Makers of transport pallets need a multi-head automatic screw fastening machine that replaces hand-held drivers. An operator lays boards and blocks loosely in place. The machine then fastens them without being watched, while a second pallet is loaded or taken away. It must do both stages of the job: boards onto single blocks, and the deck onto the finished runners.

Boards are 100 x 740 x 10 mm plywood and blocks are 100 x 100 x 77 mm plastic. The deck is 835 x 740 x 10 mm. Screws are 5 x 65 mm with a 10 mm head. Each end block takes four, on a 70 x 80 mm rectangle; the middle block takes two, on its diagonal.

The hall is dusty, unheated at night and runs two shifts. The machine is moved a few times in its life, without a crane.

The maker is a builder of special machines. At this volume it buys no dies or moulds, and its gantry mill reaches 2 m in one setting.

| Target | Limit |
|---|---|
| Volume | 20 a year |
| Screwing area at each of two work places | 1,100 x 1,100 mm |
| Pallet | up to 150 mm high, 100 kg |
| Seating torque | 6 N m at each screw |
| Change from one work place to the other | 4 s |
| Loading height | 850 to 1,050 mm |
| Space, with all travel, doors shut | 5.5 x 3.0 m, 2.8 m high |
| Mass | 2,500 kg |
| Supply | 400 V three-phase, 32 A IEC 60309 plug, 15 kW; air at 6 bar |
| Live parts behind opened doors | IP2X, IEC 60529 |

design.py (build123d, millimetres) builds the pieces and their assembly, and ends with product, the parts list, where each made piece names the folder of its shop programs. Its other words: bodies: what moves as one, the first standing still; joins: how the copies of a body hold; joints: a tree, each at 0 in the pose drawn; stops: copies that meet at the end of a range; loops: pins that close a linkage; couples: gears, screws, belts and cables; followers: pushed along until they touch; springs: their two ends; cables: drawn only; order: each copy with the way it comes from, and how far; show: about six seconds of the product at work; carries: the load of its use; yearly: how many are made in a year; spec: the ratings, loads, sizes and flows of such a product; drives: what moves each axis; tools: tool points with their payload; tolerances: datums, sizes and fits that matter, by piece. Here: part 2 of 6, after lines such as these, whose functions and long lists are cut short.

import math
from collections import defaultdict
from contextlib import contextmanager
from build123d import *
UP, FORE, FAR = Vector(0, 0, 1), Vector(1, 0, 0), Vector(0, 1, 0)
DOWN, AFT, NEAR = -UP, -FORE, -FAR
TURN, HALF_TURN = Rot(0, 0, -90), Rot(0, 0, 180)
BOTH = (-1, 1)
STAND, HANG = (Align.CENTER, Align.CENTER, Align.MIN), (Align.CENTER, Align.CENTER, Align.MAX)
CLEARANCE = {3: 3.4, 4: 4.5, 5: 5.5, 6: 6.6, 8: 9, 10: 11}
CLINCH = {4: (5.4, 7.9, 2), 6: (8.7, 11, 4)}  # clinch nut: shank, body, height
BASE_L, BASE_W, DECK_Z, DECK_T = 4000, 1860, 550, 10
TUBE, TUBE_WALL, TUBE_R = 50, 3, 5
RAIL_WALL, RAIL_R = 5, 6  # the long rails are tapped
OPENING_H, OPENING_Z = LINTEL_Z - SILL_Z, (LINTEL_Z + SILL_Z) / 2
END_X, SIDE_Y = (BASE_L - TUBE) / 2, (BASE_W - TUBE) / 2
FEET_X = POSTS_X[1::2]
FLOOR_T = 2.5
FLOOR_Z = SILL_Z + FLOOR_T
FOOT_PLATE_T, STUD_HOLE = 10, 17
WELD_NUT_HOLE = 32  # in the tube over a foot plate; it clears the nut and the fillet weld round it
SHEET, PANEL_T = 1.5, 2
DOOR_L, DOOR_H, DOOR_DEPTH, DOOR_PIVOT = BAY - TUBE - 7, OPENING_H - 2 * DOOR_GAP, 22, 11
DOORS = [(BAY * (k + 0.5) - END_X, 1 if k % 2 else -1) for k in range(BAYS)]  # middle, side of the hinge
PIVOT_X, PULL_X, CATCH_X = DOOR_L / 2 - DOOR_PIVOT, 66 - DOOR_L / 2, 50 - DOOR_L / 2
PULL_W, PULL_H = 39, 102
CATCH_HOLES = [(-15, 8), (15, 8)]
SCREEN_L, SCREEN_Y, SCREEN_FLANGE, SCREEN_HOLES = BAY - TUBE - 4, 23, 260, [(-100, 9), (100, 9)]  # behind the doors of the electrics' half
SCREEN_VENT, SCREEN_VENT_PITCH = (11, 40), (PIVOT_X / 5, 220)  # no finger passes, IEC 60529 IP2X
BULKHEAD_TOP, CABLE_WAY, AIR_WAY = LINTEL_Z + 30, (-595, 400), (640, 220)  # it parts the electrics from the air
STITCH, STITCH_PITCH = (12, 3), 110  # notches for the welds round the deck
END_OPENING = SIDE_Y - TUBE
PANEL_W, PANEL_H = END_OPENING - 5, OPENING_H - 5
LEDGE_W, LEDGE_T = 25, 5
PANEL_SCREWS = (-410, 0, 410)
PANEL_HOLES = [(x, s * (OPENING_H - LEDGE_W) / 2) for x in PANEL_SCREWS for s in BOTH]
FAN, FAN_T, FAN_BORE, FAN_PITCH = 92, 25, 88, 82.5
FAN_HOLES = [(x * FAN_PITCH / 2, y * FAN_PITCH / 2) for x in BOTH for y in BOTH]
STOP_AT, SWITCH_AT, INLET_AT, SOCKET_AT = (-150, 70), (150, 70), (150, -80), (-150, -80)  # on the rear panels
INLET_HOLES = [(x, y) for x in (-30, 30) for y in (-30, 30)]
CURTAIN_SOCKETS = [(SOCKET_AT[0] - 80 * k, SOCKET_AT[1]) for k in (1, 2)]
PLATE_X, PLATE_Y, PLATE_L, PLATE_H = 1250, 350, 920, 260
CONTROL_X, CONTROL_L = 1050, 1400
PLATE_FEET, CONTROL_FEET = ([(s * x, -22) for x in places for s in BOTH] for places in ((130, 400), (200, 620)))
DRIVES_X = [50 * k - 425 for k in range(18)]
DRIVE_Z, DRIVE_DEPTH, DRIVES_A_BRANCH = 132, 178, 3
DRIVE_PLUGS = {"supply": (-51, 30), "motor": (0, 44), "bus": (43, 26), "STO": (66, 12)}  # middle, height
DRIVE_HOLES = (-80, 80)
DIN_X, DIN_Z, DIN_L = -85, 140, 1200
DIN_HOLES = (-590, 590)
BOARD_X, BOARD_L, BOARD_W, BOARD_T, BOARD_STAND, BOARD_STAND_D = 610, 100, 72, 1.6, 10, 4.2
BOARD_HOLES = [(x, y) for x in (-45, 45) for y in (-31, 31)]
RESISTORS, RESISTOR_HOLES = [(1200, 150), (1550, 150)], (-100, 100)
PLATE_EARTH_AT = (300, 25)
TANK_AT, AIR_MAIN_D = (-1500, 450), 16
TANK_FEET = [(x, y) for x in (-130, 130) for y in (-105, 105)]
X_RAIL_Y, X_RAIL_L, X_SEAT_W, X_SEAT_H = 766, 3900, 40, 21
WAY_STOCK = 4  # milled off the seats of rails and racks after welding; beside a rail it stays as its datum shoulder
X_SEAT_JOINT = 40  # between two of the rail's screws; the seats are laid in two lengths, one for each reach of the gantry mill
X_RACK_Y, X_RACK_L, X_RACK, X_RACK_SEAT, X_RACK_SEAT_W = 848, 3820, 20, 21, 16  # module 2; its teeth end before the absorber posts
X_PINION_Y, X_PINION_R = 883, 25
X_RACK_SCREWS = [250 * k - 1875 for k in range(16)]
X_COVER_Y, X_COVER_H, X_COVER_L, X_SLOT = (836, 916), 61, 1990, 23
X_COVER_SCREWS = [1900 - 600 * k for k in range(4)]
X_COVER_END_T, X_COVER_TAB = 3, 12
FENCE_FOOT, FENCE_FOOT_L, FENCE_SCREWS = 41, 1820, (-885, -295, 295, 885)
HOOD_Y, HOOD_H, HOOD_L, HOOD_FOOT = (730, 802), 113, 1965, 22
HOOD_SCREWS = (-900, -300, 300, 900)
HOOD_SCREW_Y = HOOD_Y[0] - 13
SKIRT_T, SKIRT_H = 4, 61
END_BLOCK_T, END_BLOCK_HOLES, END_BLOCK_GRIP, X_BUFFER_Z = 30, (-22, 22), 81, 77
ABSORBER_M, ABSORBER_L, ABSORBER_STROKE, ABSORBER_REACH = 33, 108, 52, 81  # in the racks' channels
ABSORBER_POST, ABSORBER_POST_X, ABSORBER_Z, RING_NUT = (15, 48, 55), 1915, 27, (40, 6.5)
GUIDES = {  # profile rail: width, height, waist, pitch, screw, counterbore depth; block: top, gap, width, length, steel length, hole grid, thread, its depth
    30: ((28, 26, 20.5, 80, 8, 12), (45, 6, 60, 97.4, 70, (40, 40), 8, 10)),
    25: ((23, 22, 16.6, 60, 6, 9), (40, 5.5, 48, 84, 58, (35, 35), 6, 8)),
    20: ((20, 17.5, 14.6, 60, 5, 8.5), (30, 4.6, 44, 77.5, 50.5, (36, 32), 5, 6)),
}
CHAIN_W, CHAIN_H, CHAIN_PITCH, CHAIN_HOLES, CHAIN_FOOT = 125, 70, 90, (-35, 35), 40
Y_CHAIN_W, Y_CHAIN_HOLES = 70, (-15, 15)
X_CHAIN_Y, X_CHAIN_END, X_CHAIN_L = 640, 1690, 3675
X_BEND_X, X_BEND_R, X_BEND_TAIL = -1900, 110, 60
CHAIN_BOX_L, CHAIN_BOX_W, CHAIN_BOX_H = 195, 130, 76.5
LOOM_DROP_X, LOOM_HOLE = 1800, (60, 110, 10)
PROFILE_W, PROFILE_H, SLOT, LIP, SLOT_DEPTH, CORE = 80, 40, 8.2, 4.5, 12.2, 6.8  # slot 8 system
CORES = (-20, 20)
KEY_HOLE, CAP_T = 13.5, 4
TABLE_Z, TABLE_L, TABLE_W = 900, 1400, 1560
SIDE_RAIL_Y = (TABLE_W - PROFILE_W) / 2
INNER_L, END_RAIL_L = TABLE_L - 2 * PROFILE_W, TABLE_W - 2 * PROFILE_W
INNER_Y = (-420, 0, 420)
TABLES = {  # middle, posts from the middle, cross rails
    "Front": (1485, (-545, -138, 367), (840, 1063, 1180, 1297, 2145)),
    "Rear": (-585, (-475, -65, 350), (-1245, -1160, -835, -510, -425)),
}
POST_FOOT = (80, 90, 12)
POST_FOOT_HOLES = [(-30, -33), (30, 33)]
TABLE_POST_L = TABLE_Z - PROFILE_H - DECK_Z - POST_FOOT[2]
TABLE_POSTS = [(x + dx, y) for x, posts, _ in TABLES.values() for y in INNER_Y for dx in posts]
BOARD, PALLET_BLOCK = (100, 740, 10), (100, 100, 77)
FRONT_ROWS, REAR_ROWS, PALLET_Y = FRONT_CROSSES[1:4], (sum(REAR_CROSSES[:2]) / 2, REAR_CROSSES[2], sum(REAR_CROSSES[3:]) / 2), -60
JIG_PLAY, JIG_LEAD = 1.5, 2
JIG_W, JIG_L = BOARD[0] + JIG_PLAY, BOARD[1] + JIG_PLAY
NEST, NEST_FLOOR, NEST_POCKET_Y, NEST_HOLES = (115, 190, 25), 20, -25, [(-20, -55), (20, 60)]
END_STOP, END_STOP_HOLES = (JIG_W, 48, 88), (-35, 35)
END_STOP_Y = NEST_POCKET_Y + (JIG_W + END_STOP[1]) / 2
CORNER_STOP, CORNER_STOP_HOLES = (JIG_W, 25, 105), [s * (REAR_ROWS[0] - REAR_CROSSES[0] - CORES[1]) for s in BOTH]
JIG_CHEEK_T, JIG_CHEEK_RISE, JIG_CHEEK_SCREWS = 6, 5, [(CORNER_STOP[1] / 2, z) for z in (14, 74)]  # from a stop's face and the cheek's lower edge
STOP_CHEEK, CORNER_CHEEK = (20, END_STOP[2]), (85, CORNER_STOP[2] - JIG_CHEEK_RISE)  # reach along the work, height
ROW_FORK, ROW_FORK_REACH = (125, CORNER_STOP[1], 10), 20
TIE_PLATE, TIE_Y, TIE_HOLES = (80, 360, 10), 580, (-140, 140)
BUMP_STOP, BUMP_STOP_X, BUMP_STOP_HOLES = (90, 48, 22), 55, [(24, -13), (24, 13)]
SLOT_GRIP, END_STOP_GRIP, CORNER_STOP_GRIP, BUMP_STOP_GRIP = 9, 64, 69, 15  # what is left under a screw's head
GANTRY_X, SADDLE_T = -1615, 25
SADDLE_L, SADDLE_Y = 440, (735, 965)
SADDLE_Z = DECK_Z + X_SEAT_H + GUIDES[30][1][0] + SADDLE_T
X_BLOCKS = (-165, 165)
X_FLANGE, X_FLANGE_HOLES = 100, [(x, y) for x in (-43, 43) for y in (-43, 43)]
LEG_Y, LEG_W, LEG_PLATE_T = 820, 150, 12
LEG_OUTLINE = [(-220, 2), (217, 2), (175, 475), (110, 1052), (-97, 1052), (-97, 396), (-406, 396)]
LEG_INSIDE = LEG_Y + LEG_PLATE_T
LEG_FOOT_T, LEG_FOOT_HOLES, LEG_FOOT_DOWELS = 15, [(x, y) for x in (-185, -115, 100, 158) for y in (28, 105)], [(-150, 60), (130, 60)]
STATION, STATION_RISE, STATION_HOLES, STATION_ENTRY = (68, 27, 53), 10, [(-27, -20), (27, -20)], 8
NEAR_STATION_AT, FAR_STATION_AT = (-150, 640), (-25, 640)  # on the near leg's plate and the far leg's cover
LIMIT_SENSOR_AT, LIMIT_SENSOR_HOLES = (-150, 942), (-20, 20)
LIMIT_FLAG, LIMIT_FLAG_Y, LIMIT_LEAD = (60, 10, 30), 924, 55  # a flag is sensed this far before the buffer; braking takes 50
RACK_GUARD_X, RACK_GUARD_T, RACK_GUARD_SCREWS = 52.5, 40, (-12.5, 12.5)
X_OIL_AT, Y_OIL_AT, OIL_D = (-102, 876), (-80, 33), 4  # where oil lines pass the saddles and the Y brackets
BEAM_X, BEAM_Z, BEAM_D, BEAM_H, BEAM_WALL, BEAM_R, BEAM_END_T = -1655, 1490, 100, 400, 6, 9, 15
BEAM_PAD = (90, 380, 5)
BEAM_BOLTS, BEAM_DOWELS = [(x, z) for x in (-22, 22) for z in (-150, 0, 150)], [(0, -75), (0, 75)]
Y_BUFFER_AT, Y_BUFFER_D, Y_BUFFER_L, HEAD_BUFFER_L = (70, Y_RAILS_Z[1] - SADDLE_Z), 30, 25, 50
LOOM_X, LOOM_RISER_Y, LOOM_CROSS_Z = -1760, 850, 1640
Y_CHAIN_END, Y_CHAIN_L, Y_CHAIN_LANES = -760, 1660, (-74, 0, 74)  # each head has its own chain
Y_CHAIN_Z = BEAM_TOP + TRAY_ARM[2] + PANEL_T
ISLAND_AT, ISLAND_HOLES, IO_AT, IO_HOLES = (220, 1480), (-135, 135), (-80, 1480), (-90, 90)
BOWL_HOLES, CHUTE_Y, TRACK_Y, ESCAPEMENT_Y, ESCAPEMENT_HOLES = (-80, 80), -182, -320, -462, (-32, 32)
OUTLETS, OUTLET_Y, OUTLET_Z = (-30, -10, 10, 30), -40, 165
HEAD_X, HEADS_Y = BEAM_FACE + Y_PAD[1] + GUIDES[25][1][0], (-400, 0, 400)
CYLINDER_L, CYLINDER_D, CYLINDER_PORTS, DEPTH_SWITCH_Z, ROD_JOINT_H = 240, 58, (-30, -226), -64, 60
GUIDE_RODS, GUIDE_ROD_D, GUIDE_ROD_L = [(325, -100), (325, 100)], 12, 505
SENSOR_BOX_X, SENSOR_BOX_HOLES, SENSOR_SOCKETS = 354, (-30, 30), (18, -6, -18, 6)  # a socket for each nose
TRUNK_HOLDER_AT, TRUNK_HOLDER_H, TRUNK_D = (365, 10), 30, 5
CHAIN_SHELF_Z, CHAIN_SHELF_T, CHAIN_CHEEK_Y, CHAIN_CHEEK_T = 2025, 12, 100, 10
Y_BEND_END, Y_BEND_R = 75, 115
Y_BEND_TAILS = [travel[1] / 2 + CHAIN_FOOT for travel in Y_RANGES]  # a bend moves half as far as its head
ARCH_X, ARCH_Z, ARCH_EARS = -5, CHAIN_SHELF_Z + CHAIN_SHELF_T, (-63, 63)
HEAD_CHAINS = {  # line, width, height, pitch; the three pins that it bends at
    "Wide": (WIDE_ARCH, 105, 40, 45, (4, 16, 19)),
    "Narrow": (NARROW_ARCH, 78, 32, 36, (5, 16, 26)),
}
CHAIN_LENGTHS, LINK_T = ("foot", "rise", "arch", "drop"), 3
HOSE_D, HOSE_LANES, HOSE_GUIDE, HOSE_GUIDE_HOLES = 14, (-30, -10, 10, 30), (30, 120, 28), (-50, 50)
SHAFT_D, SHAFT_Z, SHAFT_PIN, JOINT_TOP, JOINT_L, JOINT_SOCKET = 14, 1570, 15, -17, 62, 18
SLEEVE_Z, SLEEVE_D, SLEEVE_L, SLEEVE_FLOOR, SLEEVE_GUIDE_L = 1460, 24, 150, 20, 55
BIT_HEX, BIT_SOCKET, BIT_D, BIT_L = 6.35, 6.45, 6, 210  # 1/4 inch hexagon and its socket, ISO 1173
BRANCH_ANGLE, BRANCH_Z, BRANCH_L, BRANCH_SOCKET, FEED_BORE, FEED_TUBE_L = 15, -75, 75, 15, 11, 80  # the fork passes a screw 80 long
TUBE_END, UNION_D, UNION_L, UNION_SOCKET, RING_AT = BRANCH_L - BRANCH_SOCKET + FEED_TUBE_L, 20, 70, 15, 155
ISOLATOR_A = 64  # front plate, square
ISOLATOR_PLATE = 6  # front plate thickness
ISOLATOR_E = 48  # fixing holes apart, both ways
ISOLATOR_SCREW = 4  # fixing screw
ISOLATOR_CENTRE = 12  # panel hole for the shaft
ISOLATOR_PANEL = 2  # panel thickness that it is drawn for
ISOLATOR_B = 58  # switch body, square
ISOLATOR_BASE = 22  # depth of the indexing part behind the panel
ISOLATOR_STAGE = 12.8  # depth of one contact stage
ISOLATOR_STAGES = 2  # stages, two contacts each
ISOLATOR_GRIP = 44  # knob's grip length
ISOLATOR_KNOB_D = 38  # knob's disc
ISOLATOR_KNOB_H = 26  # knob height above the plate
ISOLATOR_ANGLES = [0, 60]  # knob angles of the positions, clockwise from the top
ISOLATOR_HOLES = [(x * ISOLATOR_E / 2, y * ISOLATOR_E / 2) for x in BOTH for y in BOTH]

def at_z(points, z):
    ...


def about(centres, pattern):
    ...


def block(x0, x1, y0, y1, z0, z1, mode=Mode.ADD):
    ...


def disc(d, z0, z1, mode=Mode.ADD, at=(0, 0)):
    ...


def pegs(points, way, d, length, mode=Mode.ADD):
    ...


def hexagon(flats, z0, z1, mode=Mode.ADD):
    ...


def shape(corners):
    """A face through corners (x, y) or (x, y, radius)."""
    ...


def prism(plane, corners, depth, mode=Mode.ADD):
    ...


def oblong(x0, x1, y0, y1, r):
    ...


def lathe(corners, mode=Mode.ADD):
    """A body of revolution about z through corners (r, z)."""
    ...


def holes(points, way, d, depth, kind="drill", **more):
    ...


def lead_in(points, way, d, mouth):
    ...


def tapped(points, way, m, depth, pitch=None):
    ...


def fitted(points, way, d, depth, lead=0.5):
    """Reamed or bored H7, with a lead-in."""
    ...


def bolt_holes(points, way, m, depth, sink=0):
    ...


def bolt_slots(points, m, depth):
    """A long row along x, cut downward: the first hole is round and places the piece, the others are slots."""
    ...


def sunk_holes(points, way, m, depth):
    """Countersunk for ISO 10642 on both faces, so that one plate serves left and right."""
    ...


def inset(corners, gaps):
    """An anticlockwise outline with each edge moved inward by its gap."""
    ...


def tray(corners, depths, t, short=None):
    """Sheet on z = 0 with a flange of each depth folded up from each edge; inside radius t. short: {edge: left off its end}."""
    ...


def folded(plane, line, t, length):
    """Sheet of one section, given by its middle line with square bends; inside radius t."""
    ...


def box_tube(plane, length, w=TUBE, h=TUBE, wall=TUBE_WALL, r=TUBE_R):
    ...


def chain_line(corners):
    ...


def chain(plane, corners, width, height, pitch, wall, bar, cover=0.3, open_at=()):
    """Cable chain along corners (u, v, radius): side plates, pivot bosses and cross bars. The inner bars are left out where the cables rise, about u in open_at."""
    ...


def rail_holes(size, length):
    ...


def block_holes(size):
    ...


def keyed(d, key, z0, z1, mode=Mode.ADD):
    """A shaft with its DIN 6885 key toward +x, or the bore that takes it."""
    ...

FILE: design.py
def make_depth_collar():
    with BuildPart() as collar:
        disc(28, -11, 0)
        disc(GUIDE_ROD_D, -11, 0, Mode.SUBTRACT)
        block(0, 15, -0.6, 0.6, -11, 0, Mode.SUBTRACT)
        pegs([(10, -11, -5.5)], FAR, 4, 20)  # its clamp screw
        pegs([(10, -12, -5.5)], FAR, 7, 4)
    return collar.part


def make_universal_joint():
    with BuildPart() as joint:  # it runs straight, so yokes and cross are one body
        disc(25, -JOINT_L, 0)
        for s in BOTH:
            block(-13, 13, s * 6, s * 13, -JOINT_L / 2 + 1, -JOINT_L / 2 + 10, Mode.SUBTRACT)
            block(s * 6, s * 13, -13, 13, -JOINT_L / 2 - 10, -JOINT_L / 2 - 1, Mode.SUBTRACT)
        keyed(14, 5, -JOINT_SOCKET, 0, Mode.SUBTRACT)
        disc(SHAFT_D, -JOINT_L, JOINT_SOCKET - JOINT_L, Mode.SUBTRACT)
        tapped([(-12.5, 0, -JOINT_SOCKET / 2)], FORE, 5, 6)
        holes([(0, -13, JOINT_SOCKET / 2 - JOINT_L)], FAR, 4, 26)
    return joint.part


def make_bit():
    """Cross-recess bit no. 2; its collar seats on the sleeve at z = 0."""
    with BuildPart() as bit:
        lathe([(0, -BIT_L), (0.9, -BIT_L), (BIT_D / 2, 4.5 - BIT_L), (BIT_D / 2, -2), (4.5, -2), (4.5, 0), (0, 0)])
        hexagon(BIT_HEX - 0.04, 0, SLEEVE_FLOOR - 3)
        with Locations((0, 0, 3 - BIT_L)), GridLocations(4.2, 4.2, 2, 2):
            Box(3, 3, 6, mode=Mode.SUBTRACT)
    return bit.part


def make_hose_union():
    with BuildPart() as union:
        disc(UNION_D, 0, UNION_L)
        disc(FEED_BORE, 0, UNION_L, Mode.SUBTRACT)
        for z in (0, UNION_L - UNION_SOCKET):
            disc(HOSE_D, z, z + UNION_SOCKET, Mode.SUBTRACT)
    return union.part


def make_ring_sensor():
    with BuildPart() as sensor:  # it looks through the plastic union, clear of the steel tube
        prism(Plane.XY, oblong(-15, 15, -16, 15, 5), 18)
        disc(UNION_D, 0, 18, Mode.SUBTRACT)
    return sensor.part


def make_depth_switch():
    r = CYLINDER_D / 2 - 2
    with BuildPart() as switch:
        disc(2 * r + 2, -5, 5)
        block(r, r + 9, -5, 5, -14, 14)
        disc(2 * r, -14, 14, Mode.SUBTRACT)
    return switch.part


def make_sensor_box():
    with BuildPart() as box:
        prism(Plane.XY, oblong(-11, 11, -37, 37, 3), 14)
        pegs([(0, y, 14) for y in SENSOR_SOCKETS], UP, 10, 8)
        pegs([(11, 0, 7)], FORE, 12, 8)  # the trunk's socket
        bolt_holes([(0, y, 14) for y in SENSOR_BOX_HOLES], DOWN, 4, 14)
    return box.part


def make_trunk_holder():
    with BuildPart() as holder:
        disc(4, 0, 8)
        hexagon(7, 5 - TRUNK_HOLDER_H, 0)
        block(-4, 4, -6, 6, -TRUNK_HOLDER_H - 6, 6 - TRUNK_HOLDER_H)
        pegs([(-4, 0, -TRUNK_HOLDER_H)], FORE, TRUNK_D + 0.2, 8, Mode.SUBTRACT)
    return holder.part


def make_limit_sensor():
    with BuildPart() as sensor:
        block(-27, 27, -9, 9, -3, 0)
        block(-13, 13, -9, 9, -50, -3)
        bolt_holes([(x, 0, -3) for x in LIMIT_SENSOR_HOLES], UP, 4, 3)
    return sensor.part


# ---------------------------------------------------------------- cable chains: each is drawn as a few stiff lengths


def make_chain_run(width, spacing, length, open_at):
    """It lies on z = 0, from its fixed end at x = 0."""
    with BuildPart() as run:
        chain(Plane.XZ, [(0, CHAIN_H / 2, 0), (length, CHAIN_H / 2, 0)], width, CHAIN_H, CHAIN_PITCH, 7, 5, open_at=open_at)
        block(0, 30, 4 - width / 2, width / 2 - 4, 0, 6)
        bolt_holes([(15, y, 6) for y in spacing], DOWN, 6, 6)
    return run.part


def make_chain_bend(width, spacing, radius, tail, top):
    """It rises from a run on z = 0 round a centre at x = 0, and its moving end points back along -x."""
    low, high = CHAIN_H / 2, CHAIN_H / 2 + 2 * radius
    with BuildPart() as bend:
        chain(Plane.XZ, [(-10, low, 0), (radius, low, radius), (radius, high, radius), (-tail, high, 0)], width, CHAIN_H, CHAIN_PITCH, 7, 5)
        block(-tail, CHAIN_FOOT - tail, 4 - width / 2, width / 2 - 4, high + low - 10, top)
        block(-100, 300, -100, 100, -10, CHAIN_H + 0.2, Mode.SUBTRACT)
        tapped([(CHAIN_FOOT / 2 - tail, y, top) for y in spacing], DOWN, 6, 10)
    return bend.part


def make_x_chain():
    return make_chain_run(CHAIN_W, CHAIN_HOLES, X_CHAIN_L, [X_CHAIN_END - X_BEND_X + 65])


def make_x_chain_bend():
    return make_chain_bend(CHAIN_W, CHAIN_HOLES, X_BEND_R, X_BEND_TAIL, CHAIN_H + 2 * X_BEND_R)


def make_y_chain():
    return make_chain_run(Y_CHAIN_W, Y_CHAIN_HOLES, Y_CHAIN_L, [y + Y_BEND_END + tail + 70 - Y_CHAIN_END for y, tail in zip(HEADS_Y, Y_BEND_TAILS)])


def make_y_chain_bend(n):
    return make_chain_bend(Y_CHAIN_W, Y_CHAIN_HOLES, Y_BEND_R, Y_BEND_TAILS[n - 1], CHAIN_SHELF_Z - Y_CHAIN_Z)


def head_chain_pins(kind):
    """From the fixed end to the moving one."""
    corners, _, _, pitch, _ = HEAD_CHAINS[kind]
    path = chain_line(corners)
    count = round(path.length / pitch)
    return [path @ (k / count) for k in range(count + 1)]


def make_head_chain(kind, length):
    """Inner and outer links in turn; a length begins with an eye and ends with a pin."""
    _, width, height, pitch, hinges = HEAD_CHAINS[kind]
    pins, n, inside = head_chain_pins(kind), CHAIN_LENGTHS.index(length), width / 2 - 2 * LINK_T - 0.1
    first, last = (0, *hinges, len(pins) - 1)[n:n + 2]
    links = [Plane((a + b) / 2, b - a, UP).location for a, b in zip(pins, pins[1:])]
    with BuildPart() as run:
        for layer, face in enumerate((inside, width / 2 - LINK_T)):
            these = [k for k in range(first, last) if k % 2 == layer]
            with BuildSketch(Plane.XZ.offset(face)) as plates:
                for k in these:
                    with Locations(links[k]):
                        SlotCenterToCenter((pins[k + 1] - pins[k]).length, height)
            extrude(plates.sketch, amount=LINK_T)
            with BuildSketch(Plane.XZ) as bars:
                for k in these:
                    with Locations(links[k]), GridLocations(0, height - 4, 1, 2):
                        Rectangle(pitch * (0.45 if {k, k + 1} & set(hinges) else 0.7), 2)
            extrude(bars.sketch, amount=face + 1)
        with BuildSketch(Plane.XZ.offset(inside)) as pivots:
            with Locations(*pins[first + 1:-1][:last - first]):
                Circle(height / 4)
                Circle(height / 8, mode=Mode.SUBTRACT)
        extrude(pivots.sketch, amount=width / 2 - inside)
        if first:
            pegs([(pins[first].X, -inside, pins[first].Y)], NEAR, height / 2 + 0.1, width / 2 - inside, Mode.SUBTRACT)
        for x, z, _ in [pins[k] for k in (first, last) if k not in hinges]:  # end bracket
            block(x - height, x + height, -width, 0, z - height, z, Mode.SUBTRACT)
            block(x + 3 - height / 2, x - 3 + height / 2, ARCH_EARS[0] - 6, -inside, z, z + 4)
            bolt_holes([(x, ARCH_EARS[0], z + 4)], DOWN, 5, 4)
        mirror(about=Plane.XZ)
    return run.part


# ---------------------------------------------------------------- bought feeders, electrics and air


def make_bowl_drive():
    with BuildPart() as drive:  # counterweight on its rubber mount, and coil
        lathe([(0, 0), (150, 0), (150, 55), (145, 60), (60, 60), (60, 175), (0, 175)])
        tapped([(x, 0, 0) for x in BOWL_HOLES], UP, 8, 16)
    return drive.part


def make_bowl():
    with BuildPart() as bowl:  # its spiral track is drawn as steps
        lathe([(0, 175), (140, 175), (140, 212), (170, 212), (170, 252), (200, 252), (200, 300), (197, 300), (197, 255), (167, 255), (167, 215), (137, 215), (137, 180), (0, 195)])
        block(-9, 9, CHUTE_Y - 22, CHUTE_Y - 4, 195, 270)  # chute
        for angle in range(0, 360, 90):  # leaf springs
            prism(Plane(Rot(0, 0, angle) * Plane.XZ.offset(90).location), [(-25, 60), (-12, 60), (25, 175), (12, 175)], 40)
    return bowl.part


def feeder_foot():
    block(-42, 42, -20, 20, 0, 8)
    bolt_holes([(x, 0, 8) for x in ESCAPEMENT_HOLES], DOWN, 6, 8)


def make_feed_track():
    with BuildPart() as track:
        feeder_foot()
        block(-24, 24, -90, 90, 8, 160)
        block(-9, 9, ESCAPEMENT_Y + 23 - TRACK_Y, CHUTE_Y - TRACK_Y, 160, 194)
    return track.part


def make_escapement(outlets):
    """A stepper sets the shuttle with one screw over any outlet, and each outlet has its own blow valve."""
    with BuildPart() as unit:
        feeder_foot()
        block(-20, 20, -15, 15, 8, 135)
        block(-48, 48, -22, 22, 135, 194)
        block(48, 100, -14, 14, 161, 189)  # stepper
        for x in outlets:
            block(x - 5, x + 5, -34, -15, 105, 150)  # blow valve
        pegs([(x, 0, OUTLET_Z) for x in outlets], NEAR, 18, -OUTLET_Y)
        pegs([(x, OUTLET_Y, OUTLET_Z) for x in outlets], FAR, HOSE_D, 15, Mode.SUBTRACT)
    return unit.part


def make_servo_drive():
    """It hangs on a plate at y = 0 and faces +y."""
    with BuildPart() as drive:
        block(-22, 22, 0, 4, -87, 87)
        block(-22, 22, 4, DRIVE_DEPTH - 18, -72, 72)
        with Locations(*[(18, y, 0) for y in range(16, 90, 12)]):
            Box(8, 7, 144, mode=Mode.SUBTRACT)  # cooling fins
        for z, height in DRIVE_PLUGS.values():
            block(-9, 9, DRIVE_DEPTH - 18, DRIVE_DEPTH, z - height / 2, z + height / 2)
        bolt_holes([(0, 4, z) for z in DRIVE_HOLES], NEAR, 4, 4)
    return drive.part


def make_wall_unit(spacing, height, depth, m):
    """A case that stands out from y = 0 toward +y, with an ear at each end."""
    half = spacing[1]
    with BuildPart() as case:
        block(-half - 8, half + 8, 0, 4, -height / 2 + 5, height / 2 - 5)
        prism(Plane.XZ, oblong(10 - half, half - 10, -height / 2, height / 2, 4), -depth)
        bolt_holes([(x, 4, 0) for x in spacing], NEAR, m, 4)
    return case.part


def make_valve_island():
    with BuildPart() as island:
        add(make_wall_unit(ISLAND_HOLES, 80, 75, 5))
        with Locations(*[(x, 75, 0) for x in range(-90, 91, 60)]):
            Box(1.5, 8, 80, mode=Mode.SUBTRACT)  # three valves
        pegs([(x, 75, 0) for x in (-60, 0, 60)], FAR, 24, 20)  # the knobs of their regulators
    return island.part


def make_station_base():
    side, h, _ = STATION
    with BuildPart() as base:
        prism(Plane.XY, oblong(-side / 2, side / 2, -side / 2, side / 2, 5), h)
        offset(amount=-2.5, openings=base.faces().sort_by(Axis.Z)[-1])
        bolt_holes(at_z(STATION_HOLES, 0), UP, 4, 2.5)
        holes([(0, -STATION_RISE, 0)], UP, STATION_ENTRY, 2.5)
    return base.part


def make_station_lid():
    side, z, top = STATION
    with BuildPart() as lid:
        prism(Plane.XY.offset(z), oblong(-side / 2, side / 2, -side / 2, side / 2, 5), top - z)
        offset(amount=-2.5, openings=lid.faces().sort_by(Axis.Z)[0])
    return lid.part


def make_mushroom():
    with BuildPart() as button:
        lathe([(0, 0), (14.75, 0), (14.75, 11), (9, 11), (9, 20), (20, 20), (20, 39, 8), (0, 39)])
    return button.part


def make_stop_button():
    with BuildPart() as button:
        add(make_mushroom())
        disc(22, -17, 0)
    return button.part


def make_contact_block():
    with BuildPart() as contacts:
        prism(Plane.XY.offset(-19), oblong(-14.75, 14.75, -14.75, 14.75, 2), 6)
        block(-10, 10, -19, 19, -47, -19)
        disc(22, -17, -13, Mode.SUBTRACT)
    return contacts.part


def make_isolator_plate():
    with BuildPart() as plate:
        with Locations((0, 0, ISOLATOR_PLATE / 2)):
            Box(ISOLATOR_A, ISOLATOR_A, ISOLATOR_PLATE)
        fillet(plate.edges().filter_by(Axis.Z), 3)
        fillet(plate.edges().group_by(Axis.Z)[-1], 1)
        with Locations((0, 0, ISOLATOR_PLATE)):
            Cylinder(ISOLATOR_KNOB_D / 2 + 0.5, 3, mode=Mode.SUBTRACT)  # the knob's seat
            for a in ISOLATOR_ANGLES:  # a mark for each position
                with Locations(Location((0, 0, 0), (0, 0, -a))):
                    with Locations((0, ISOLATOR_KNOB_D / 2 + 2.8, 0)):
                        Box(1, 3, 0.8, mode=Mode.SUBTRACT)
        Cylinder(ISOLATOR_CENTRE / 2 - 1, 4 * ISOLATOR_PLATE, mode=Mode.SUBTRACT)
        with GridLocations(ISOLATOR_E, ISOLATOR_E, 2, 2):
            Cylinder(ISOLATOR_SCREW / 2 + 0.1, 4 * ISOLATOR_PLATE, mode=Mode.SUBTRACT)
            with Locations((0, 0, ISOLATOR_PLATE)):
                Cylinder(ISOLATOR_SCREW + 0.1, 5, mode=Mode.SUBTRACT)
    return plate.part


def make_isolator_body():
    with BuildPart() as body:
        with Locations((0, 0, -ISOLATOR_PANEL - ISOLATOR_BASE / 2)):
            Box(ISOLATOR_B, ISOLATOR_B, ISOLATOR_BASE)
        fillet(body.edges().filter_by(Axis.Z), 4)
        for k in range(ISOLATOR_STAGES):
            z = -ISOLATOR_PANEL - ISOLATOR_BASE - k * ISOLATOR_STAGE
            with BuildSketch(Plane.XY.offset(z)):
                RectangleRounded(ISOLATOR_B - 3, ISOLATOR_B - 3, 2)
            extrude(amount=-0.6)
            with BuildSketch(Plane.XY.offset(z - 0.6)):
                RectangleRounded(ISOLATOR_B, ISOLATOR_B - 3, 2)
            extrude(amount=0.6 - ISOLATOR_STAGE)
            with Locations(*[(x * ISOLATOR_B / 2, y * ISOLATOR_B / 4, z - ISOLATOR_STAGE / 2) for x in (-1, 1) for y in (-1, 1)]):
                Box(9, 0.2 * ISOLATOR_B, ISOLATOR_STAGE - 2.6, mode=Mode.SUBTRACT)  # room for the wires
        with BuildSketch(Plane.XY.offset(-ISOLATOR_PANEL - ISOLATOR_BASE - ISOLATOR_STAGES * ISOLATOR_STAGE)):
            RectangleRounded(ISOLATOR_B - 6, ISOLATOR_B - 6, 3)
        extrude(amount=-2)
        with Locations((0, 0, -ISOLATOR_PANEL)):
            Cylinder(ISOLATOR_CENTRE / 2 - 2, 2 * ISOLATOR_PLATE + 1, mode=Mode.SUBTRACT)  # the shaft's socket
            with GridLocations(ISOLATOR_E, ISOLATOR_E, 2, 2):
                Cylinder(ISOLATOR_SCREW / 2 + 0.03, 24, mode=Mode.SUBTRACT)  # threads for the fixing screws, 12 deep
    return body.part


def make_isolator_knob():
    with BuildPart() as knob:
        with Locations((0, 0, ISOLATOR_PLATE + 1)):
            Cylinder(ISOLATOR_KNOB_D / 2, 4.6)
        with BuildSketch(Plane.XY.offset(ISOLATOR_PLATE + 3)):
            SlotOverall(ISOLATOR_GRIP, 0.27 * ISOLATOR_KNOB_D, rotation=90)
        extrude(amount=ISOLATOR_KNOB_H - 3, taper=3)
        fillet(knob.edges().group_by(Axis.Z)[-1], 1)
        with Locations((0, 0.3 * ISOLATOR_GRIP, ISOLATOR_PLATE + ISOLATOR_KNOB_H)):
            Box(1.2, 0.3 * ISOLATOR_GRIP, 0.8, mode=Mode.SUBTRACT)  # pointer line
        with Locations((0, 0, -ISOLATOR_PANEL / 2)):
            Cylinder(ISOLATOR_CENTRE / 2 - 2.1, 2 * ISOLATOR_PLATE + ISOLATOR_PANEL)  # shaft into the switch
    return knob.part


def make_mains_inlet():
    with BuildPart() as inlet:  # IEC 60309, five poles, 32 A
        prism(Plane.XY, oblong(-37.5, 37.5, -37.5, 37.5, 6), 6)
        lathe([(0, -30), (26, -30), (26, 6), (31.7, 6), (31.7, 52), (28.5, 52), (28.5, 8), (0, 8)])
        with Locations((0, 0, 8)), PolarLocations(15, 5):
            Cylinder(3, 38, align=STAND)
        bolt_holes(at_z(INLET_HOLES, 0), UP, 4, 6)
    return inlet.part


def make_console_socket():
    with BuildPart() as socket:
        lathe([(0, -12), (12.5, -12), (12.5, 0), (11.5, 0), (11.5, 22), (9.5, 22), (9.5, 10), (0, 10)])
        hexagon(30, 0, 4)
    return socket.part


def make_grommet(plate):
    w, h, r = LOOM_HOLE
    with BuildPart() as grommet:
        for z, t, lip in ((0, 2, 3), (-plate, plate, 0), (-plate - 2, 2, 0.8)):
            with BuildSketch(Plane.XY.offset(z)):
                RectangleRounded(w + 2 * lip, h + 2 * lip, r + lip)
                RectangleRounded(w - 6, h - 6, r - 3, mode=Mode.SUBTRACT)
            extrude(amount=t)
    return grommet.part


def make_air_inlet():
    with BuildPart() as gland:
        disc(25, -12, 0)
        hexagon(30, 0, 7)
        lathe([(0, 7), (14, 7), (14, 30, 4), (0, 30)])
        disc(AIR_MAIN_D, -12, 30, Mode.SUBTRACT)
    return gland.part


def make_din_rail():
    half = [(1, 12.5), (7.5, 12.5), (7.5, 17.5), (6.5, 17.5), (6.5, 13.5), (0, 13.5)]
    with BuildPart() as rail:  # top hat 35 x 7.5, EN 60715
        prism(Plane.YZ.offset(-DIN_L / 2), half + [(y, -z) for y, z in half[::-1]], DIN_L)
        bolt_holes([(x, 1, 0) for x in DIN_HOLES], NEAR, 4, 1)
    return rail.part


def make_din_module(width, height, depth, poles):
    with BuildPart() as module:
        block(-width / 2, width / 2, 4, depth - 18, -height / 2, height / 2)
        block(-width / 2, width / 2, depth - 18, depth, 18 - height / 2, height / 2 - 18)
        block(-width, width, 6.5, 7.5, -17.5, 17.5, Mode.SUBTRACT)  # its clip
        block(-width, width, 4, 6.5, -16, 16, Mode.SUBTRACT)
        pegs([(width * ((k + 0.5) / poles - 0.5), depth - 18, s * (height / 2 - 9)) for k in range(poles) for s in BOTH], NEAR, 6, 5, Mode.SUBTRACT)
    return module.part


def make_air_tank():
    with BuildPart() as tank:
        pegs([(-220, 0, 105)], FORE, 180, 440)
        fillet(tank.edges().filter_by(GeomType.CIRCLE), 55)
        for x in (-130, 130):
            block(x - 20, x + 20, -118, 118, 0, 4)
            block(x - 3, x + 3, -60, 60, 4, 50)
        block(-300, -215, -25, 25, 85, 135)  # filter regulator, dump valve and pressure switch
        disc(40, 25, 180, at=(-270, 0))
        bolt_holes(at_z(TANK_FEET, 4), DOWN, 6, 4)
    return tank.part


# ---------------------------------------------------------------- base


def pivot_points(z):
    return [(x + s * PIVOT_X, DOOR_PIVOT - TUBE / 2, z) for x, s in DOORS]


def screened_bays(*halves):
    return [(x, 0) for x, _ in DOORS for half in halves if x * half > 0]


def make_bottom_rail():
    with BuildPart() as rail:
        box_tube(Plane.YZ, BASE_L - 2 * TUBE, wall=RAIL_WALL, r=RAIL_R)
        holes([(x, 0, -TUBE / 2) for x in FEET_X], UP, WELD_NUT_HOLE, RAIL_WALL)
        tapped(pivot_points(TUBE / 2) + at_z(about(screened_bays(*BOTH), SCREEN_HOLES), TUBE / 2), DOWN, 5, RAIL_WALL)
        tapped(at_z(about([(x + s * CATCH_X, 0) for x, s in DOORS], CATCH_HOLES), TUBE / 2), DOWN, 3, RAIL_WALL)
    return rail.part


def make_top_rail(half):
    with BuildPart() as rail:
        box_tube(Plane.YZ, BASE_L - 2 * TUBE, wall=RAIL_WALL, r=RAIL_R)
        tapped(pivot_points(-TUBE / 2) + at_z(about(screened_bays(half), SCREEN_HOLES), -TUBE / 2), UP, 5, RAIL_WALL)
    return rail.part


def make_near_top_rail():
    return make_top_rail(1)


def make_far_top_rail():
    return make_top_rail(-1)


def make_cross_tube():
    with BuildPart() as tube:
        box_tube(Plane.XZ, BASE_W - 2 * TUBE)
        holes([(0, 200, -TUBE / 2)], UP, 5, TUBE_WALL)  # vent
    return tube.part


def make_end_sill():
    with BuildPart() as tube:
        box_tube(Plane.XZ, BASE_W - 2 * TUBE)
        holes([(0, 0, -TUBE / 2)], UP, WELD_NUT_HOLE, TUBE_WALL)
    return tube.part


def make_corner_post():
    with BuildPart() as post:
        box_tube(Plane.XY, OPENING_H + 2 * TUBE)
    return post.part


def make_frame_post():
    with BuildPart() as post:
        box_tube(Plane.XY, OPENING_H)
        holes([(0, TUBE / 2, 0)], NEAR, 5, TUBE_WALL)  # vent
    return post.part


def make_foot_plate():
    with BuildPart() as plate:
        prism(Plane.XY, oblong(-60, 60, -TUBE / 2, TUBE / 2, 4), -FOOT_PLATE_T)
        holes([(0, 0, 0)], DOWN, STUD_HOLE, FOOT_PLATE_T)
    return plate.part


def make_corner_plate():
    """Its long end rests on a loose skate when the machine is moved."""
    t = FOOT_PLATE_T
    with BuildPart() as plate:
        prism(Plane.XY.offset(-t / 2), oblong(-75, TUBE / 2, -TUBE / 2, 170, 5), t)
        holes([(0, 0, t / 2)], DOWN, STUD_HOLE, t)
    return plate.part


def floor_nuts():
    plates = about([(PLATE_X, PLATE_Y)], PLATE_FEET) + [(CONTROL_X - x, -PLATE_Y - y) for x, y in CONTROL_FEET]
    return plates + about([TANK_AT], TANK_FEET) + about(RESISTORS, [(x, 0) for x in RESISTOR_HOLES])


def make_floor():
    with BuildPart() as floor:
        Box(BASE_L - 2 * TUBE + 20, BASE_W - 2 * TUBE - 2, FLOOR_T, align=STAND)
        with Locations(*[(x, 0) for x in (-END_X, *FEET_X, END_X)]):
            Box(TUBE + 16, TUBE + 16, FLOOR_T, align=STAND, mode=Mode.SUBTRACT)
        holes(at_z(floor_nuts(), 0), UP, CLINCH[6][0], FLOOR_T)
    return floor.part

def make_deck():
    with BuildPart() as deck:
        with BuildSketch():
            RectangleRounded(BASE_L, BASE_W, TUBE_R)
            with Locations((LOOM_DROP_X, X_CHAIN_Y)):
                RectangleRounded(*LOOM_HOLE, mode=Mode.SUBTRACT)
            with GridLocations(STITCH_PITCH, BASE_W, BASE_L // STITCH_PITCH, 2):
                Rectangle(STITCH[0], 2 * STITCH[1], mode=Mode.SUBTRACT)
            with GridLocations(BASE_L, STITCH_PITCH, 2, BASE_W // STITCH_PITCH):
                Rectangle(2 * STITCH[1], STITCH[0], mode=Mode.SUBTRACT)
        extrude(amount=-DECK_T)
        tapped(at_z(about(TABLE_POSTS, POST_FOOT_HOLES), 0), DOWN, 8, DECK_T)
        tapped([(e * (HOOD_L + END_BLOCK_T / 2), s * X_RAIL_Y + y, 0) for e in BOTH for s in BOTH for y in END_BLOCK_HOLES], DOWN, 8, DECK_T)
        tapped([(e * HOOD_L / 2 + x, s * HOOD_SCREW_Y, 0) for e in BOTH for s in BOTH for x in HOOD_SCREWS], DOWN, 5, DECK_T)
        tapped([(e * X_COVER_L / 2 + x, s * X_PINION_Y, 0) for e in BOTH for s in BOTH for x in FENCE_SCREWS], DOWN, 5, DECK_T)
        tapped([(X_CHAIN_END - 15, X_CHAIN_Y + y, 0) for y in CHAIN_HOLES], DOWN, 6, DECK_T)
        tapped([(X_CHAIN_END + CHAIN_BOX_L - 30, X_CHAIN_Y + y, 0) for y in CHAIN_HOLES], DOWN, 5, DECK_T)
    return deck.part


def make_bulkhead():
    """Built flat: x across the base, y upward from the shop's floor."""
    half = BASE_W / 2 - TUBE - 1
    with BuildPart() as wall:
        with BuildSketch():
            with Locations((0, FLOOR_Z)):
                Rectangle(2 * half, BULKHEAD_TOP - FLOOR_Z, align=(Align.CENTER, Align.MIN))
            with Locations(CABLE_WAY, AIR_WAY):
                RectangleRounded(*LOOM_HOLE, rotation=90, mode=Mode.SUBTRACT)
        extrude(amount=-SHEET)
    return wall.part


def make_screen():
    """y counts from the middle of the long rails."""
    t, h, y = SHEET, (OPENING_H - SHEET) / 2, SCREEN_Y - SHEET / 2
    with BuildPart() as screen:
        folded(Plane.YZ.offset(-SCREEN_FLANGE / 2), [(0, -h), (y, -h), (y, h), (0, h)], t, SCREEN_FLANGE)
        prism(Plane.XZ.offset(-SCREEN_Y), oblong(-SCREEN_L / 2, SCREEN_L / 2, 8 - OPENING_H / 2, OPENING_H / 2 - 8, 3), t)
        with BuildSketch(Plane.XZ.offset(-SCREEN_Y)) as vents:
            with GridLocations(*SCREEN_VENT_PITCH, 11, 2):
                RectangleRounded(*SCREEN_VENT, 2)
        extrude(vents.sketch, amount=t, mode=Mode.SUBTRACT)
        bolt_holes(at_z(SCREEN_HOLES, OPENING_H / 2), DOWN, 5, OPENING_H)
    return screen.part


def make_ledge():
    with BuildPart() as ledge:
        Box(END_OPENING, LEDGE_W, LEDGE_T, align=STAND)
        tapped([(x, 0, 0) for x in PANEL_SCREWS], UP, 5, LEDGE_T)
    return ledge.part


def make_door():
    a, b = DOOR_L / 2, DOOR_H / 2
    with BuildPart() as door:
        tray([(-a, -b), (a, -b), (a, b), (-a, b)], [DOOR_DEPTH] * 4, SHEET)
        block(PULL_X - PULL_W / 2, PULL_X + PULL_W / 2, -PULL_H / 2, PULL_H / 2, 0, SHEET, Mode.SUBTRACT)
        holes([(PIVOT_X, -b, DOOR_PIVOT)], FAR, 6.3, DOOR_H)
    return door.part


def end_panel():
    prism(Plane.XY, oblong(-PANEL_W / 2, PANEL_W / 2, -PANEL_H / 2, PANEL_H / 2, 2), PANEL_T)
    bolt_holes(at_z(PANEL_HOLES, 0), UP, 5, PANEL_T)


def make_fan_panel():
    with BuildPart() as panel:
        end_panel()
        holes([(0, 0, 0)], UP, FAN_BORE, PANEL_T)
        bolt_holes(at_z(FAN_HOLES, 0), UP, 4, PANEL_T)
    return panel.part


def make_mains_panel():
    with BuildPart() as panel:
        end_panel()
        for at, d in ((STOP_AT, 22.3), (SWITCH_AT, 12), (INLET_AT, 54)):  # IEC 60947-5-1 size 22, the isolator's shaft, IEC 60309 inlet
            holes([(*at, 0)], UP, d, PANEL_T)
        bolt_holes(at_z(about([SWITCH_AT], ISOLATOR_HOLES) + about([INLET_AT], INLET_HOLES), 0), UP, 4, PANEL_T)
    return panel.part


def make_air_panel():
    with BuildPart() as panel:
        end_panel()
        holes([(*STOP_AT, 0)], UP, 22.3, PANEL_T)  # IEC 60947-5-1 size 22
        holes(at_z([INLET_AT, SOCKET_AT, *CURTAIN_SOCKETS], 0), UP, 25.3, PANEL_T)
    return panel.part


def mounting_plate(length, feet):
    """It stands on z = 0 with its face at y = 0, looking toward +y."""
    t = PANEL_T
    folded(Plane.YZ.offset(-length / 2), [(-40, t / 2), (-t / 2, t / 2), (-t / 2, PLATE_H), (-15, PLATE_H)], t, length)
    bolt_holes(at_z(feet, t), DOWN, 6, t)


def make_drive_plate():
    with BuildPart() as plate:
        mounting_plate(PLATE_L, PLATE_FEET)
        holes([(x, 0, DRIVE_Z + z) for x in DRIVES_X for z in DRIVE_HOLES], NEAR, CLINCH[4][0], PANEL_T)
        holes([(PLATE_EARTH_AT[0], 0, PLATE_EARTH_AT[1])], NEAR, CLINCH[6][0], PANEL_T)
    return plate.part


def make_control_plate():
    with BuildPart() as plate:
        mounting_plate(CONTROL_L, CONTROL_FEET)
        holes([(DIN_X + x, 0, DIN_Z) for x in DIN_HOLES], NEAR, CLINCH[4][0], PANEL_T)
        holes([(BOARD_X + x, 0, DIN_Z + z) for x, z in BOARD_HOLES], NEAR, BOARD_STAND_D, PANEL_T)
    return plate.part


def make_brake_board():
    with BuildPart() as board:
        Box(BOARD_L, BOARD_W, BOARD_T, align=STAND)
        holes(at_z(BOARD_HOLES, 0), UP, 3.2, BOARD_T)
    return board.part


# ---------------------------------------------------------------- X guides and their covers; y counts from the rail's or the rack's middle


def rail_seat(size, length, width, height, start, end):
    """A bar from start to end under a rail of this length, with its threads, and its datum shoulder on the -y side."""
    rail, *_, m, _ = GUIDES[size][0]
    block(start, end, -width / 2, width / 2, 0, height)
    block(start, end, -width / 2, -rail / 2, height, height + WAY_STOCK)
    tapped([(x, 0, height) for x in rail_holes(size, length) if start < x < end], DOWN, m, height)


def make_rail_seat(start=-X_RAIL_L / 2, end=X_SEAT_JOINT):
    with BuildPart() as seat:
        rail_seat(30, X_RAIL_L, X_SEAT_W, X_SEAT_H, start, end)
    return seat.part


def make_short_rail_seat():
    return make_rail_seat(X_SEAT_JOINT, X_RAIL_L / 2)


def make_rack_seat():
    """From the rack's middle to one end."""
    with BuildPart() as seat:
        block(0, X_COVER_L, -X_RACK_SEAT_W / 2, X_RACK_SEAT_W / 2, 0, X_RACK_SEAT)
        tapped([(x, 0, X_RACK_SEAT) for x in X_RACK_SCREWS if x > 0], DOWN, 6, X_RACK_SEAT)
        tapped([(X_COVER_L, 0, X_RACK_SEAT / 2 + 2)], AFT, 5, 12)
    return seat.part


def make_skirt():
    with BuildPart() as skirt:
        Box(2 * HOOD_L - 2, SKIRT_T, SKIRT_H, align=STAND)
    return skirt.part


def make_limit_flag():
    with BuildPart() as flag:
        Box(*LIMIT_FLAG, align=STAND)
    return flag.part


def make_rail_hood():
    t = PANEL_T
    inner, outer, top = HOOD_Y[0] - X_RAIL_Y + t / 2, HOOD_Y[1] - X_RAIL_Y - t / 2, HOOD_H - t / 2
    with BuildPart() as hood:
        folded(Plane.YZ.offset(0.25 - HOOD_L / 2), [(inner - HOOD_FOOT, t / 2), (inner, t / 2), (inner, top), (outer, top), (outer, top - 12)], t, HOOD_L - 0.5)
        bolt_slots([(x, HOOD_SCREW_Y - X_RAIL_Y, t) for x in HOOD_SCREWS], 5, t)
    return hood.part


def make_end_block():
    with BuildPart() as end:
        Box(END_BLOCK_T, HOOD_Y[1] - HOOD_Y[0], HOOD_H, align=STAND)
        bolt_holes([(0, y, HOOD_H) for y in END_BLOCK_HOLES], DOWN, 8, HOOD_H, HOOD_H - END_BLOCK_GRIP)
        tapped([(END_BLOCK_T / 2, 0, X_BUFFER_Z)], AFT, 8, END_BLOCK_T)
    return end.part


def make_absorber_post():
    t, w, h = ABSORBER_POST
    with BuildPart() as post:
        prism(Plane.YZ, [(-w / 2, 0), (w / 2, 0), (w / 2, h, 8), (-w / 2, h, 8)], t)
        holes([(0, 0, ABSORBER_Z)], FORE, ABSORBER_M + 1, t)
    return post.part


def make_rack_fence():
    """The outer side of the shaft's slot; it stands on its own foot. y counts from the pinion."""
    t = PANEL_T
    outer, top = X_COVER_Y[1] - X_PINION_Y, X_COVER_H - t / 2
    with BuildPart() as fence:
        folded(Plane.YZ.offset(0.25 - X_COVER_L / 2), [(X_SLOT / 2, top), (outer - t / 2, top), (outer - t / 2, t / 2), (outer - FENCE_FOOT, t / 2)], t, X_COVER_L - 0.5)
        for e in BOTH:  # room for an absorber's post
            block(e * FENCE_FOOT_L / 2, e * X_COVER_L / 2, outer - FENCE_FOOT, outer, 0, 3 * t, Mode.SUBTRACT)
        bolt_slots([(x, 0, t) for x in FENCE_SCREWS], 5, t)
    return fence.part


def make_right_rack_cover():
    """The inner side of the shaft's slot, whose end its tab closes."""
    t = PANEL_T
    inner, top = X_COVER_Y[0] - X_RACK_Y + t / 2, X_COVER_H - t / 2
    near, far = (X_PINION_Y - X_RACK_Y + s * X_SLOT / 2 for s in BOTH)
    with BuildPart() as cover:
        folded(Plane.YZ.offset(0.5), [(inner, 10), (inner, top), (far - 0.5, top)], t, X_COVER_L - 0.5)
        prism(Plane.XY.offset(X_COVER_H), [(0, near), (X_COVER_L - X_COVER_TAB, near, X_SLOT / 2), (X_COVER_L - X_COVER_TAB, far), (0, far)], -t, Mode.SUBTRACT)
        bolt_slots([(x, 0, X_COVER_H) for x in X_COVER_SCREWS], 5, t)
    return cover.part


def make_left_rack_cover():
    with BuildPart() as cover:
        add(make_right_rack_cover())
        mirror(about=Plane.YZ, mode=Mode.REPLACE)
    return cover.part


def make_cover_end():
    with BuildPart() as end:
        prism(Plane.YZ, oblong(X_COVER_Y[0] - X_RACK_Y, X_COVER_Y[1] - X_RACK_Y, 0, X_COVER_H, 3), X_COVER_END_T)
        bolt_holes([(0, 0, X_RACK_SEAT / 2 + 2)], FORE, 5, X_COVER_END_T)
    return end.part


def make_chain_box():
    """Built on its back; it is open toward the chain at x = 0."""
    w, h = CHAIN_BOX_W / 2, CHAIN_BOX_H
    with BuildPart() as box:
        tray([(0, -w), (CHAIN_BOX_L, -w), (CHAIN_BOX_L, w), (0, w)], [h, h, h, 0], SHEET)
        bolt_holes([(CHAIN_BOX_L - 30, y, 0) for y in CHAIN_HOLES], UP, 5, SHEET)
    return box.part


# ---------------------------------------------------------------- tables and jigs


def profile_section():
    half = [(SLOT / 2, 1), (SLOT / 2, -LIP), (10, -LIP), (10, -LIP - 2), (4.5, -SLOT_DEPTH)]
    cavity = [(11.5, 6), (7.5, 12.5), (7.5, PROFILE_H / 2 - LIP)]
    cavity += [(-u, v) for u, v in cavity[::-1]]
    slot = shape([(-u, v) for u, v in half] + half[::-1])
    with BuildSketch() as section:
        RectangleRounded(PROFILE_W, PROFILE_H, 3)
        with Locations(Pos(), HALF_TURN), Locations(*[Pos(u, PROFILE_H / 2) for u in CORES], Pos(PROFILE_W / 2, 0) * Rot(0, 0, -90)):
            add(slot, mode=Mode.SUBTRACT)
        Polygon(*cavity, *[(-u, -v) for u, v in cavity], align=None, mode=Mode.SUBTRACT)
        with Locations(*[(u, 0) for u in CORES]):
            Circle(CORE / 2, mode=Mode.SUBTRACT)
        with GridLocations(PROFILE_W - 10, PROFILE_H - 10, 2, 2):
            Rectangle(5, 5, mode=Mode.SUBTRACT)
    return section.sketch


def make_profile(length, tapped_ends=False, butts=(), posts=(), bolts=()):
    """40 x 80 profile along x. Key holes let screws down onto the lips of a slot, where a rail butts on its +y side or a post stands under it, or onto the floor of its cavity."""
    with BuildPart() as rail:
        extrude(Plane.YZ * profile_section(), amount=length / 2, both=True)
        for e in BOTH if tapped_ends else ():
            tapped([(e * length / 2, y, 0) for y in CORES], AFT * e, 8, 22)
        if butts:
            holes([(x + dx, -PROFILE_W / 2, 0) for x in butts for dx in CORES], FAR, KEY_HOLE, PROFILE_W - 2 * LIP)
        if posts:
            holes([(x, y, PROFILE_H / 2) for x in posts for y in CORES], DOWN, KEY_HOLE, PROFILE_H - 2 * LIP)
        if bolts:
            holes([(x, 0, PROFILE_H / 2) for x in bolts], DOWN, KEY_HOLE, LIP)
            bolt_holes([(x, 0, -PROFILE_H / 2) for x in bolts], UP, 8, LIP)
    return rail.part


def make_table_post():
    return make_profile(TABLE_POST_L, tapped_ends=True)


def make_front_inner_rail():
    return make_profile(INNER_L, tapped_ends=True, posts=TABLES["Front"][1])


def make_rear_inner_rail():
    return make_profile(INNER_L, tapped_ends=True, posts=TABLES["Rear"][1])


def make_end_rail():
    return make_profile(END_RAIL_L, tapped_ends=True, butts=INNER_Y)


def make_side_rail():
    return make_profile(TABLE_L, butts=[e * (TABLE_L - PROFILE_W) / 2 for e in BOTH])


def make_cross_rail():
    return make_profile(TABLE_W, bolts=[s * (SIDE_RAIL_Y + CORES[0]) for s in BOTH])


def make_post_foot():
    t = POST_FOOT[2]
    with BuildPart() as foot:
        with BuildSketch():
            RectangleRounded(*POST_FOOT[:2], 2)
        extrude(amount=t)
        cores = [(0, y, 0) for y in CORES]
        holes(cores, UP, CLEARANCE[8], t, mouth=18.4)
        lead_in(cores, UP, CLEARANCE[8], 18.4)
        bolt_holes(at_z(POST_FOOT_HOLES, t), DOWN, 8, t)
    return foot.part


def make_nest_plate():
    top, relief = NEST[2], JIG_W / 2 - 2.5
    with BuildPart() as nest:
        Box(*NEST, align=STAND)
        with Locations((0, NEST_POCKET_Y, NEST_FLOOR)):
            Box(JIG_W, JIG_W, top, align=STAND, mode=Mode.SUBTRACT)
        with BuildSketch(Plane((0, NEST_POCKET_Y, top))) as rim:
            RectangleRounded(JIG_W + 2 * JIG_LEAD, JIG_W + 2 * JIG_LEAD, JIG_LEAD + 1)
        extrude(rim.sketch, amount=-JIG_LEAD, taper=45, mode=Mode.SUBTRACT)
        holes([(x * relief, NEST_POCKET_Y + y * relief, top) for x in BOTH for y in BOTH], DOWN, 8, top - NEST_FLOOR, "flat")  # room for the block's corners
        bolt_holes(at_z(NEST_HOLES, top), DOWN, 8, top, top - SLOT_GRIP)
        tapped([(x, END_STOP_Y, top) for x in END_STOP_HOLES], DOWN, 8, top)
    return nest.part


def make_jig_stop(size, bolts, grip, rise):
    """The work lies against its -y face, between the cheeks on its ends."""
    w, t, h = size
    with BuildPart() as stop:
        Box(*size, align=STAND)
        chamfer(stop.edges().group_by(Axis.Z)[-1].sort_by(Axis.Y)[0], JIG_LEAD)
        bolt_holes([(x, 0, h) for x in bolts], DOWN, 8, h, h - grip)
        for s in BOTH:
            tapped([(s * w / 2, y - t / 2, rise + z) for y, z in JIG_CHEEK_SCREWS], AFT * s, 4, 12)
    return stop.part


def make_end_stop():
    return make_jig_stop(END_STOP, END_STOP_HOLES, END_STOP_GRIP, 0)


def make_corner_stop():
    return make_jig_stop(CORNER_STOP, CORNER_STOP_HOLES, CORNER_STOP_GRIP, JIG_CHEEK_RISE)


def make_jig_cheek(reach, height):
    """y counts from its stop's face."""
    t = JIG_CHEEK_T
    with BuildPart() as cheek:
        block(-t / 2, t / 2, -reach, CORNER_STOP[1], 0, height)
        chamfer(cheek.edges().filter_by(Axis.Y).group_by(Axis.Z)[-1], JIG_LEAD)
        sunk_holes([(t / 2, y, z) for y, z in JIG_CHEEK_SCREWS], AFT, 4, t)
    return cheek.part


def make_stop_cheek():
    return make_jig_cheek(*STOP_CHEEK)


def make_corner_cheek():
    return make_jig_cheek(*CORNER_CHEEK)


def make_row_fork():
    """It takes an end of the middle runner; y counts from that end."""
    w, back, t = ROW_FORK
    half = [(w / 2, back, 3), (w / 2, -ROW_FORK_REACH, 3), (JIG_W / 2 + 5, -ROW_FORK_REACH), (JIG_W / 2, -ROW_FORK_REACH / 2), (JIG_W / 2, 0)]
    with BuildPart() as fork:
        prism(Plane.XY, half + [(-x, *rest) for x, *rest in half[::-1]], t)
        bolt_holes([(x, back / 2, t) for x in CORES], DOWN, 8, t)
    return fork.part


def make_tie_plate():
    t = TIE_PLATE[2]
    with BuildPart() as plate:
        with BuildSketch():
            RectangleRounded(*TIE_PLATE[:2], 2)
        extrude(amount=t)
        bolt_holes([(0, y, t) for y in TIE_HOLES], DOWN, 8, t)
        tapped(at_z(BUMP_STOP_HOLES, t), DOWN, 6, t)
    return plate.part


def make_bump_stop():
    with BuildPart() as stop:
        Box(*BUMP_STOP, align=STAND)
        bolt_holes([(x - BUMP_STOP_X, y, BUMP_STOP[2]) for x, y in BUMP_STOP_HOLES], DOWN, 6, BUMP_STOP[2], BUMP_STOP[2] - BUMP_STOP_GRIP)
    return stop.part


def make_pallet_board():
    with BuildPart() as board:
        Box(*BOARD, align=STAND)
    return board.part


def make_pallet_block():
    with BuildPart() as spacer:
        Box(*PALLET_BLOCK, align=STAND)
    return spacer.part


def make_pallet_deck():
    with BuildPart() as sheet:
        Box(REAR_ROWS[2] - REAR_ROWS[0] + BOARD[0], *BOARD[1:], align=STAND)
    return sheet.part


# ---------------------------------------------------------------- gantry


def make_saddle(s):
    """s is 1 on the far side and -1 on the near one; y counts from the pinion."""
    def y(across):
        return s * (across - X_PINION_Y)

    a = SADDLE_L / 2
    with BuildPart() as saddle:
        prism(Plane.XY, [(-a, y(SADDLE_Y[0])), (a, y(SADDLE_Y[0])), (a, y(SADDLE_Y[1]), 10), (-a, y(SADDLE_Y[1]), 10)], -SADDLE_T)
        bolt_holes(at_z(about([(x, y(X_RAIL_Y)) for x in X_BLOCKS], block_holes(30)), 0), DOWN, 8, SADDLE_T, 9)
        fitted([(0, 0, 0)], DOWN, 60, SADDLE_T)
        tapped(at_z(X_FLANGE_HOLES, 0), DOWN, 6, 14)
        tapped([(x, y(LEG_INSIDE + v), 0) for x, v in LEG_FOOT_HOLES], DOWN, 10, SADDLE_T)
        fitted([(x, y(LEG_INSIDE + v), 0) for x, v in LEG_FOOT_DOWELS], DOWN, 8, SADDLE_T)
        bolt_holes([(e * RACK_GUARD_X + x, 0, 0) for e in BOTH for x in RACK_GUARD_SCREWS], DOWN, 8, SADDLE_T, 9)
        holes([(X_OIL_AT[0], y(X_OIL_AT[1]), 0)], DOWN, OIL_D + 0.2, SADDLE_T)
        tapped([(LIMIT_SENSOR_AT[0] + x, y(LIMIT_SENSOR_AT[1]), -SADDLE_T) for x in LIMIT_SENSOR_HOLES], UP, 4, 10)
        holes([(LIMIT_SENSOR_AT[0], y(LIMIT_SENSOR_AT[1]), 0)], DOWN, 9, SADDLE_T)
    return saddle.part


def make_near_saddle():
    return make_saddle(-1)


def make_far_saddle():
    return make_saddle(1)


def rack_guard_outline():
    """Corners (y, z); z counts from the deck."""
    top, roof = SADDLE_Z - SADDLE_T - DECK_Z, X_COVER_H - 9
    return [(-22, 8), (28, 8), (28, roof), (9, roof, 8.5), (9, top), (-9, top), (-9, roof, 8.5), (-22, roof)]


def make_rack_guard():
    """It hangs from the saddle through the cover's slot, keeps fingers and dropped screws from the pinion, and strikes the shock absorber."""
    with BuildPart() as guard:
        prism(Plane.YZ.offset(-RACK_GUARD_T / 2), rack_guard_outline(), RACK_GUARD_T)
        tapped([(x, 0, SADDLE_Z - SADDLE_T - DECK_Z) for x in RACK_GUARD_SCREWS], DOWN, 8, 17)
    return guard.part


def station_holes(at):
    """Its two screws, and its cable's entry."""
    return at_z(about([at], STATION_HOLES), 0), [(at[0], at[1] - STATION_RISE, 0)]


def make_leg_plate():
    """Built flat: x along the base, y upward."""
    t, beam = LEG_PLATE_T, [(BEAM_X - GANTRY_X, BEAM_Z - SADDLE_Z)]
    loom = LOOM_X - GANTRY_X
    with BuildPart() as plate:
        prism(Plane.XY, inset(LEG_OUTLINE, [0, 2, 2, 2, 2, 0, 2]), t)
        block(loom - 40, 0, 300, 700, 0, t)  # the loom climbs behind this wing
        prism(Plane.XY, oblong(loom - 52, loom + 50, 130, 205, 8), t, Mode.SUBTRACT)  # the loom's way
        bolt_holes(at_z(about(beam, BEAM_BOLTS), t), DOWN, 10, t)
        fitted(at_z(about(beam, BEAM_DOWELS), t), DOWN, 8, t)
        tapped([(*Y_BUFFER_AT, t)], DOWN, 6, t)
        fixings, entry = station_holes(NEAR_STATION_AT)
        tapped(fixings, UP, 4, t)
        holes(entry, UP, STATION_ENTRY, t)
    return plate.part


def make_beam_pad():
    w, h, t = BEAM_PAD
    with BuildPart() as pad:
        prism(Plane.XY, oblong(-w / 2, w / 2, -h / 2, h / 2, 5), t)
        bolt_holes(at_z(BEAM_BOLTS, t), DOWN, 10, t)
        fitted(at_z(BEAM_DOWELS, t), DOWN, 8, t)
    return pad.part
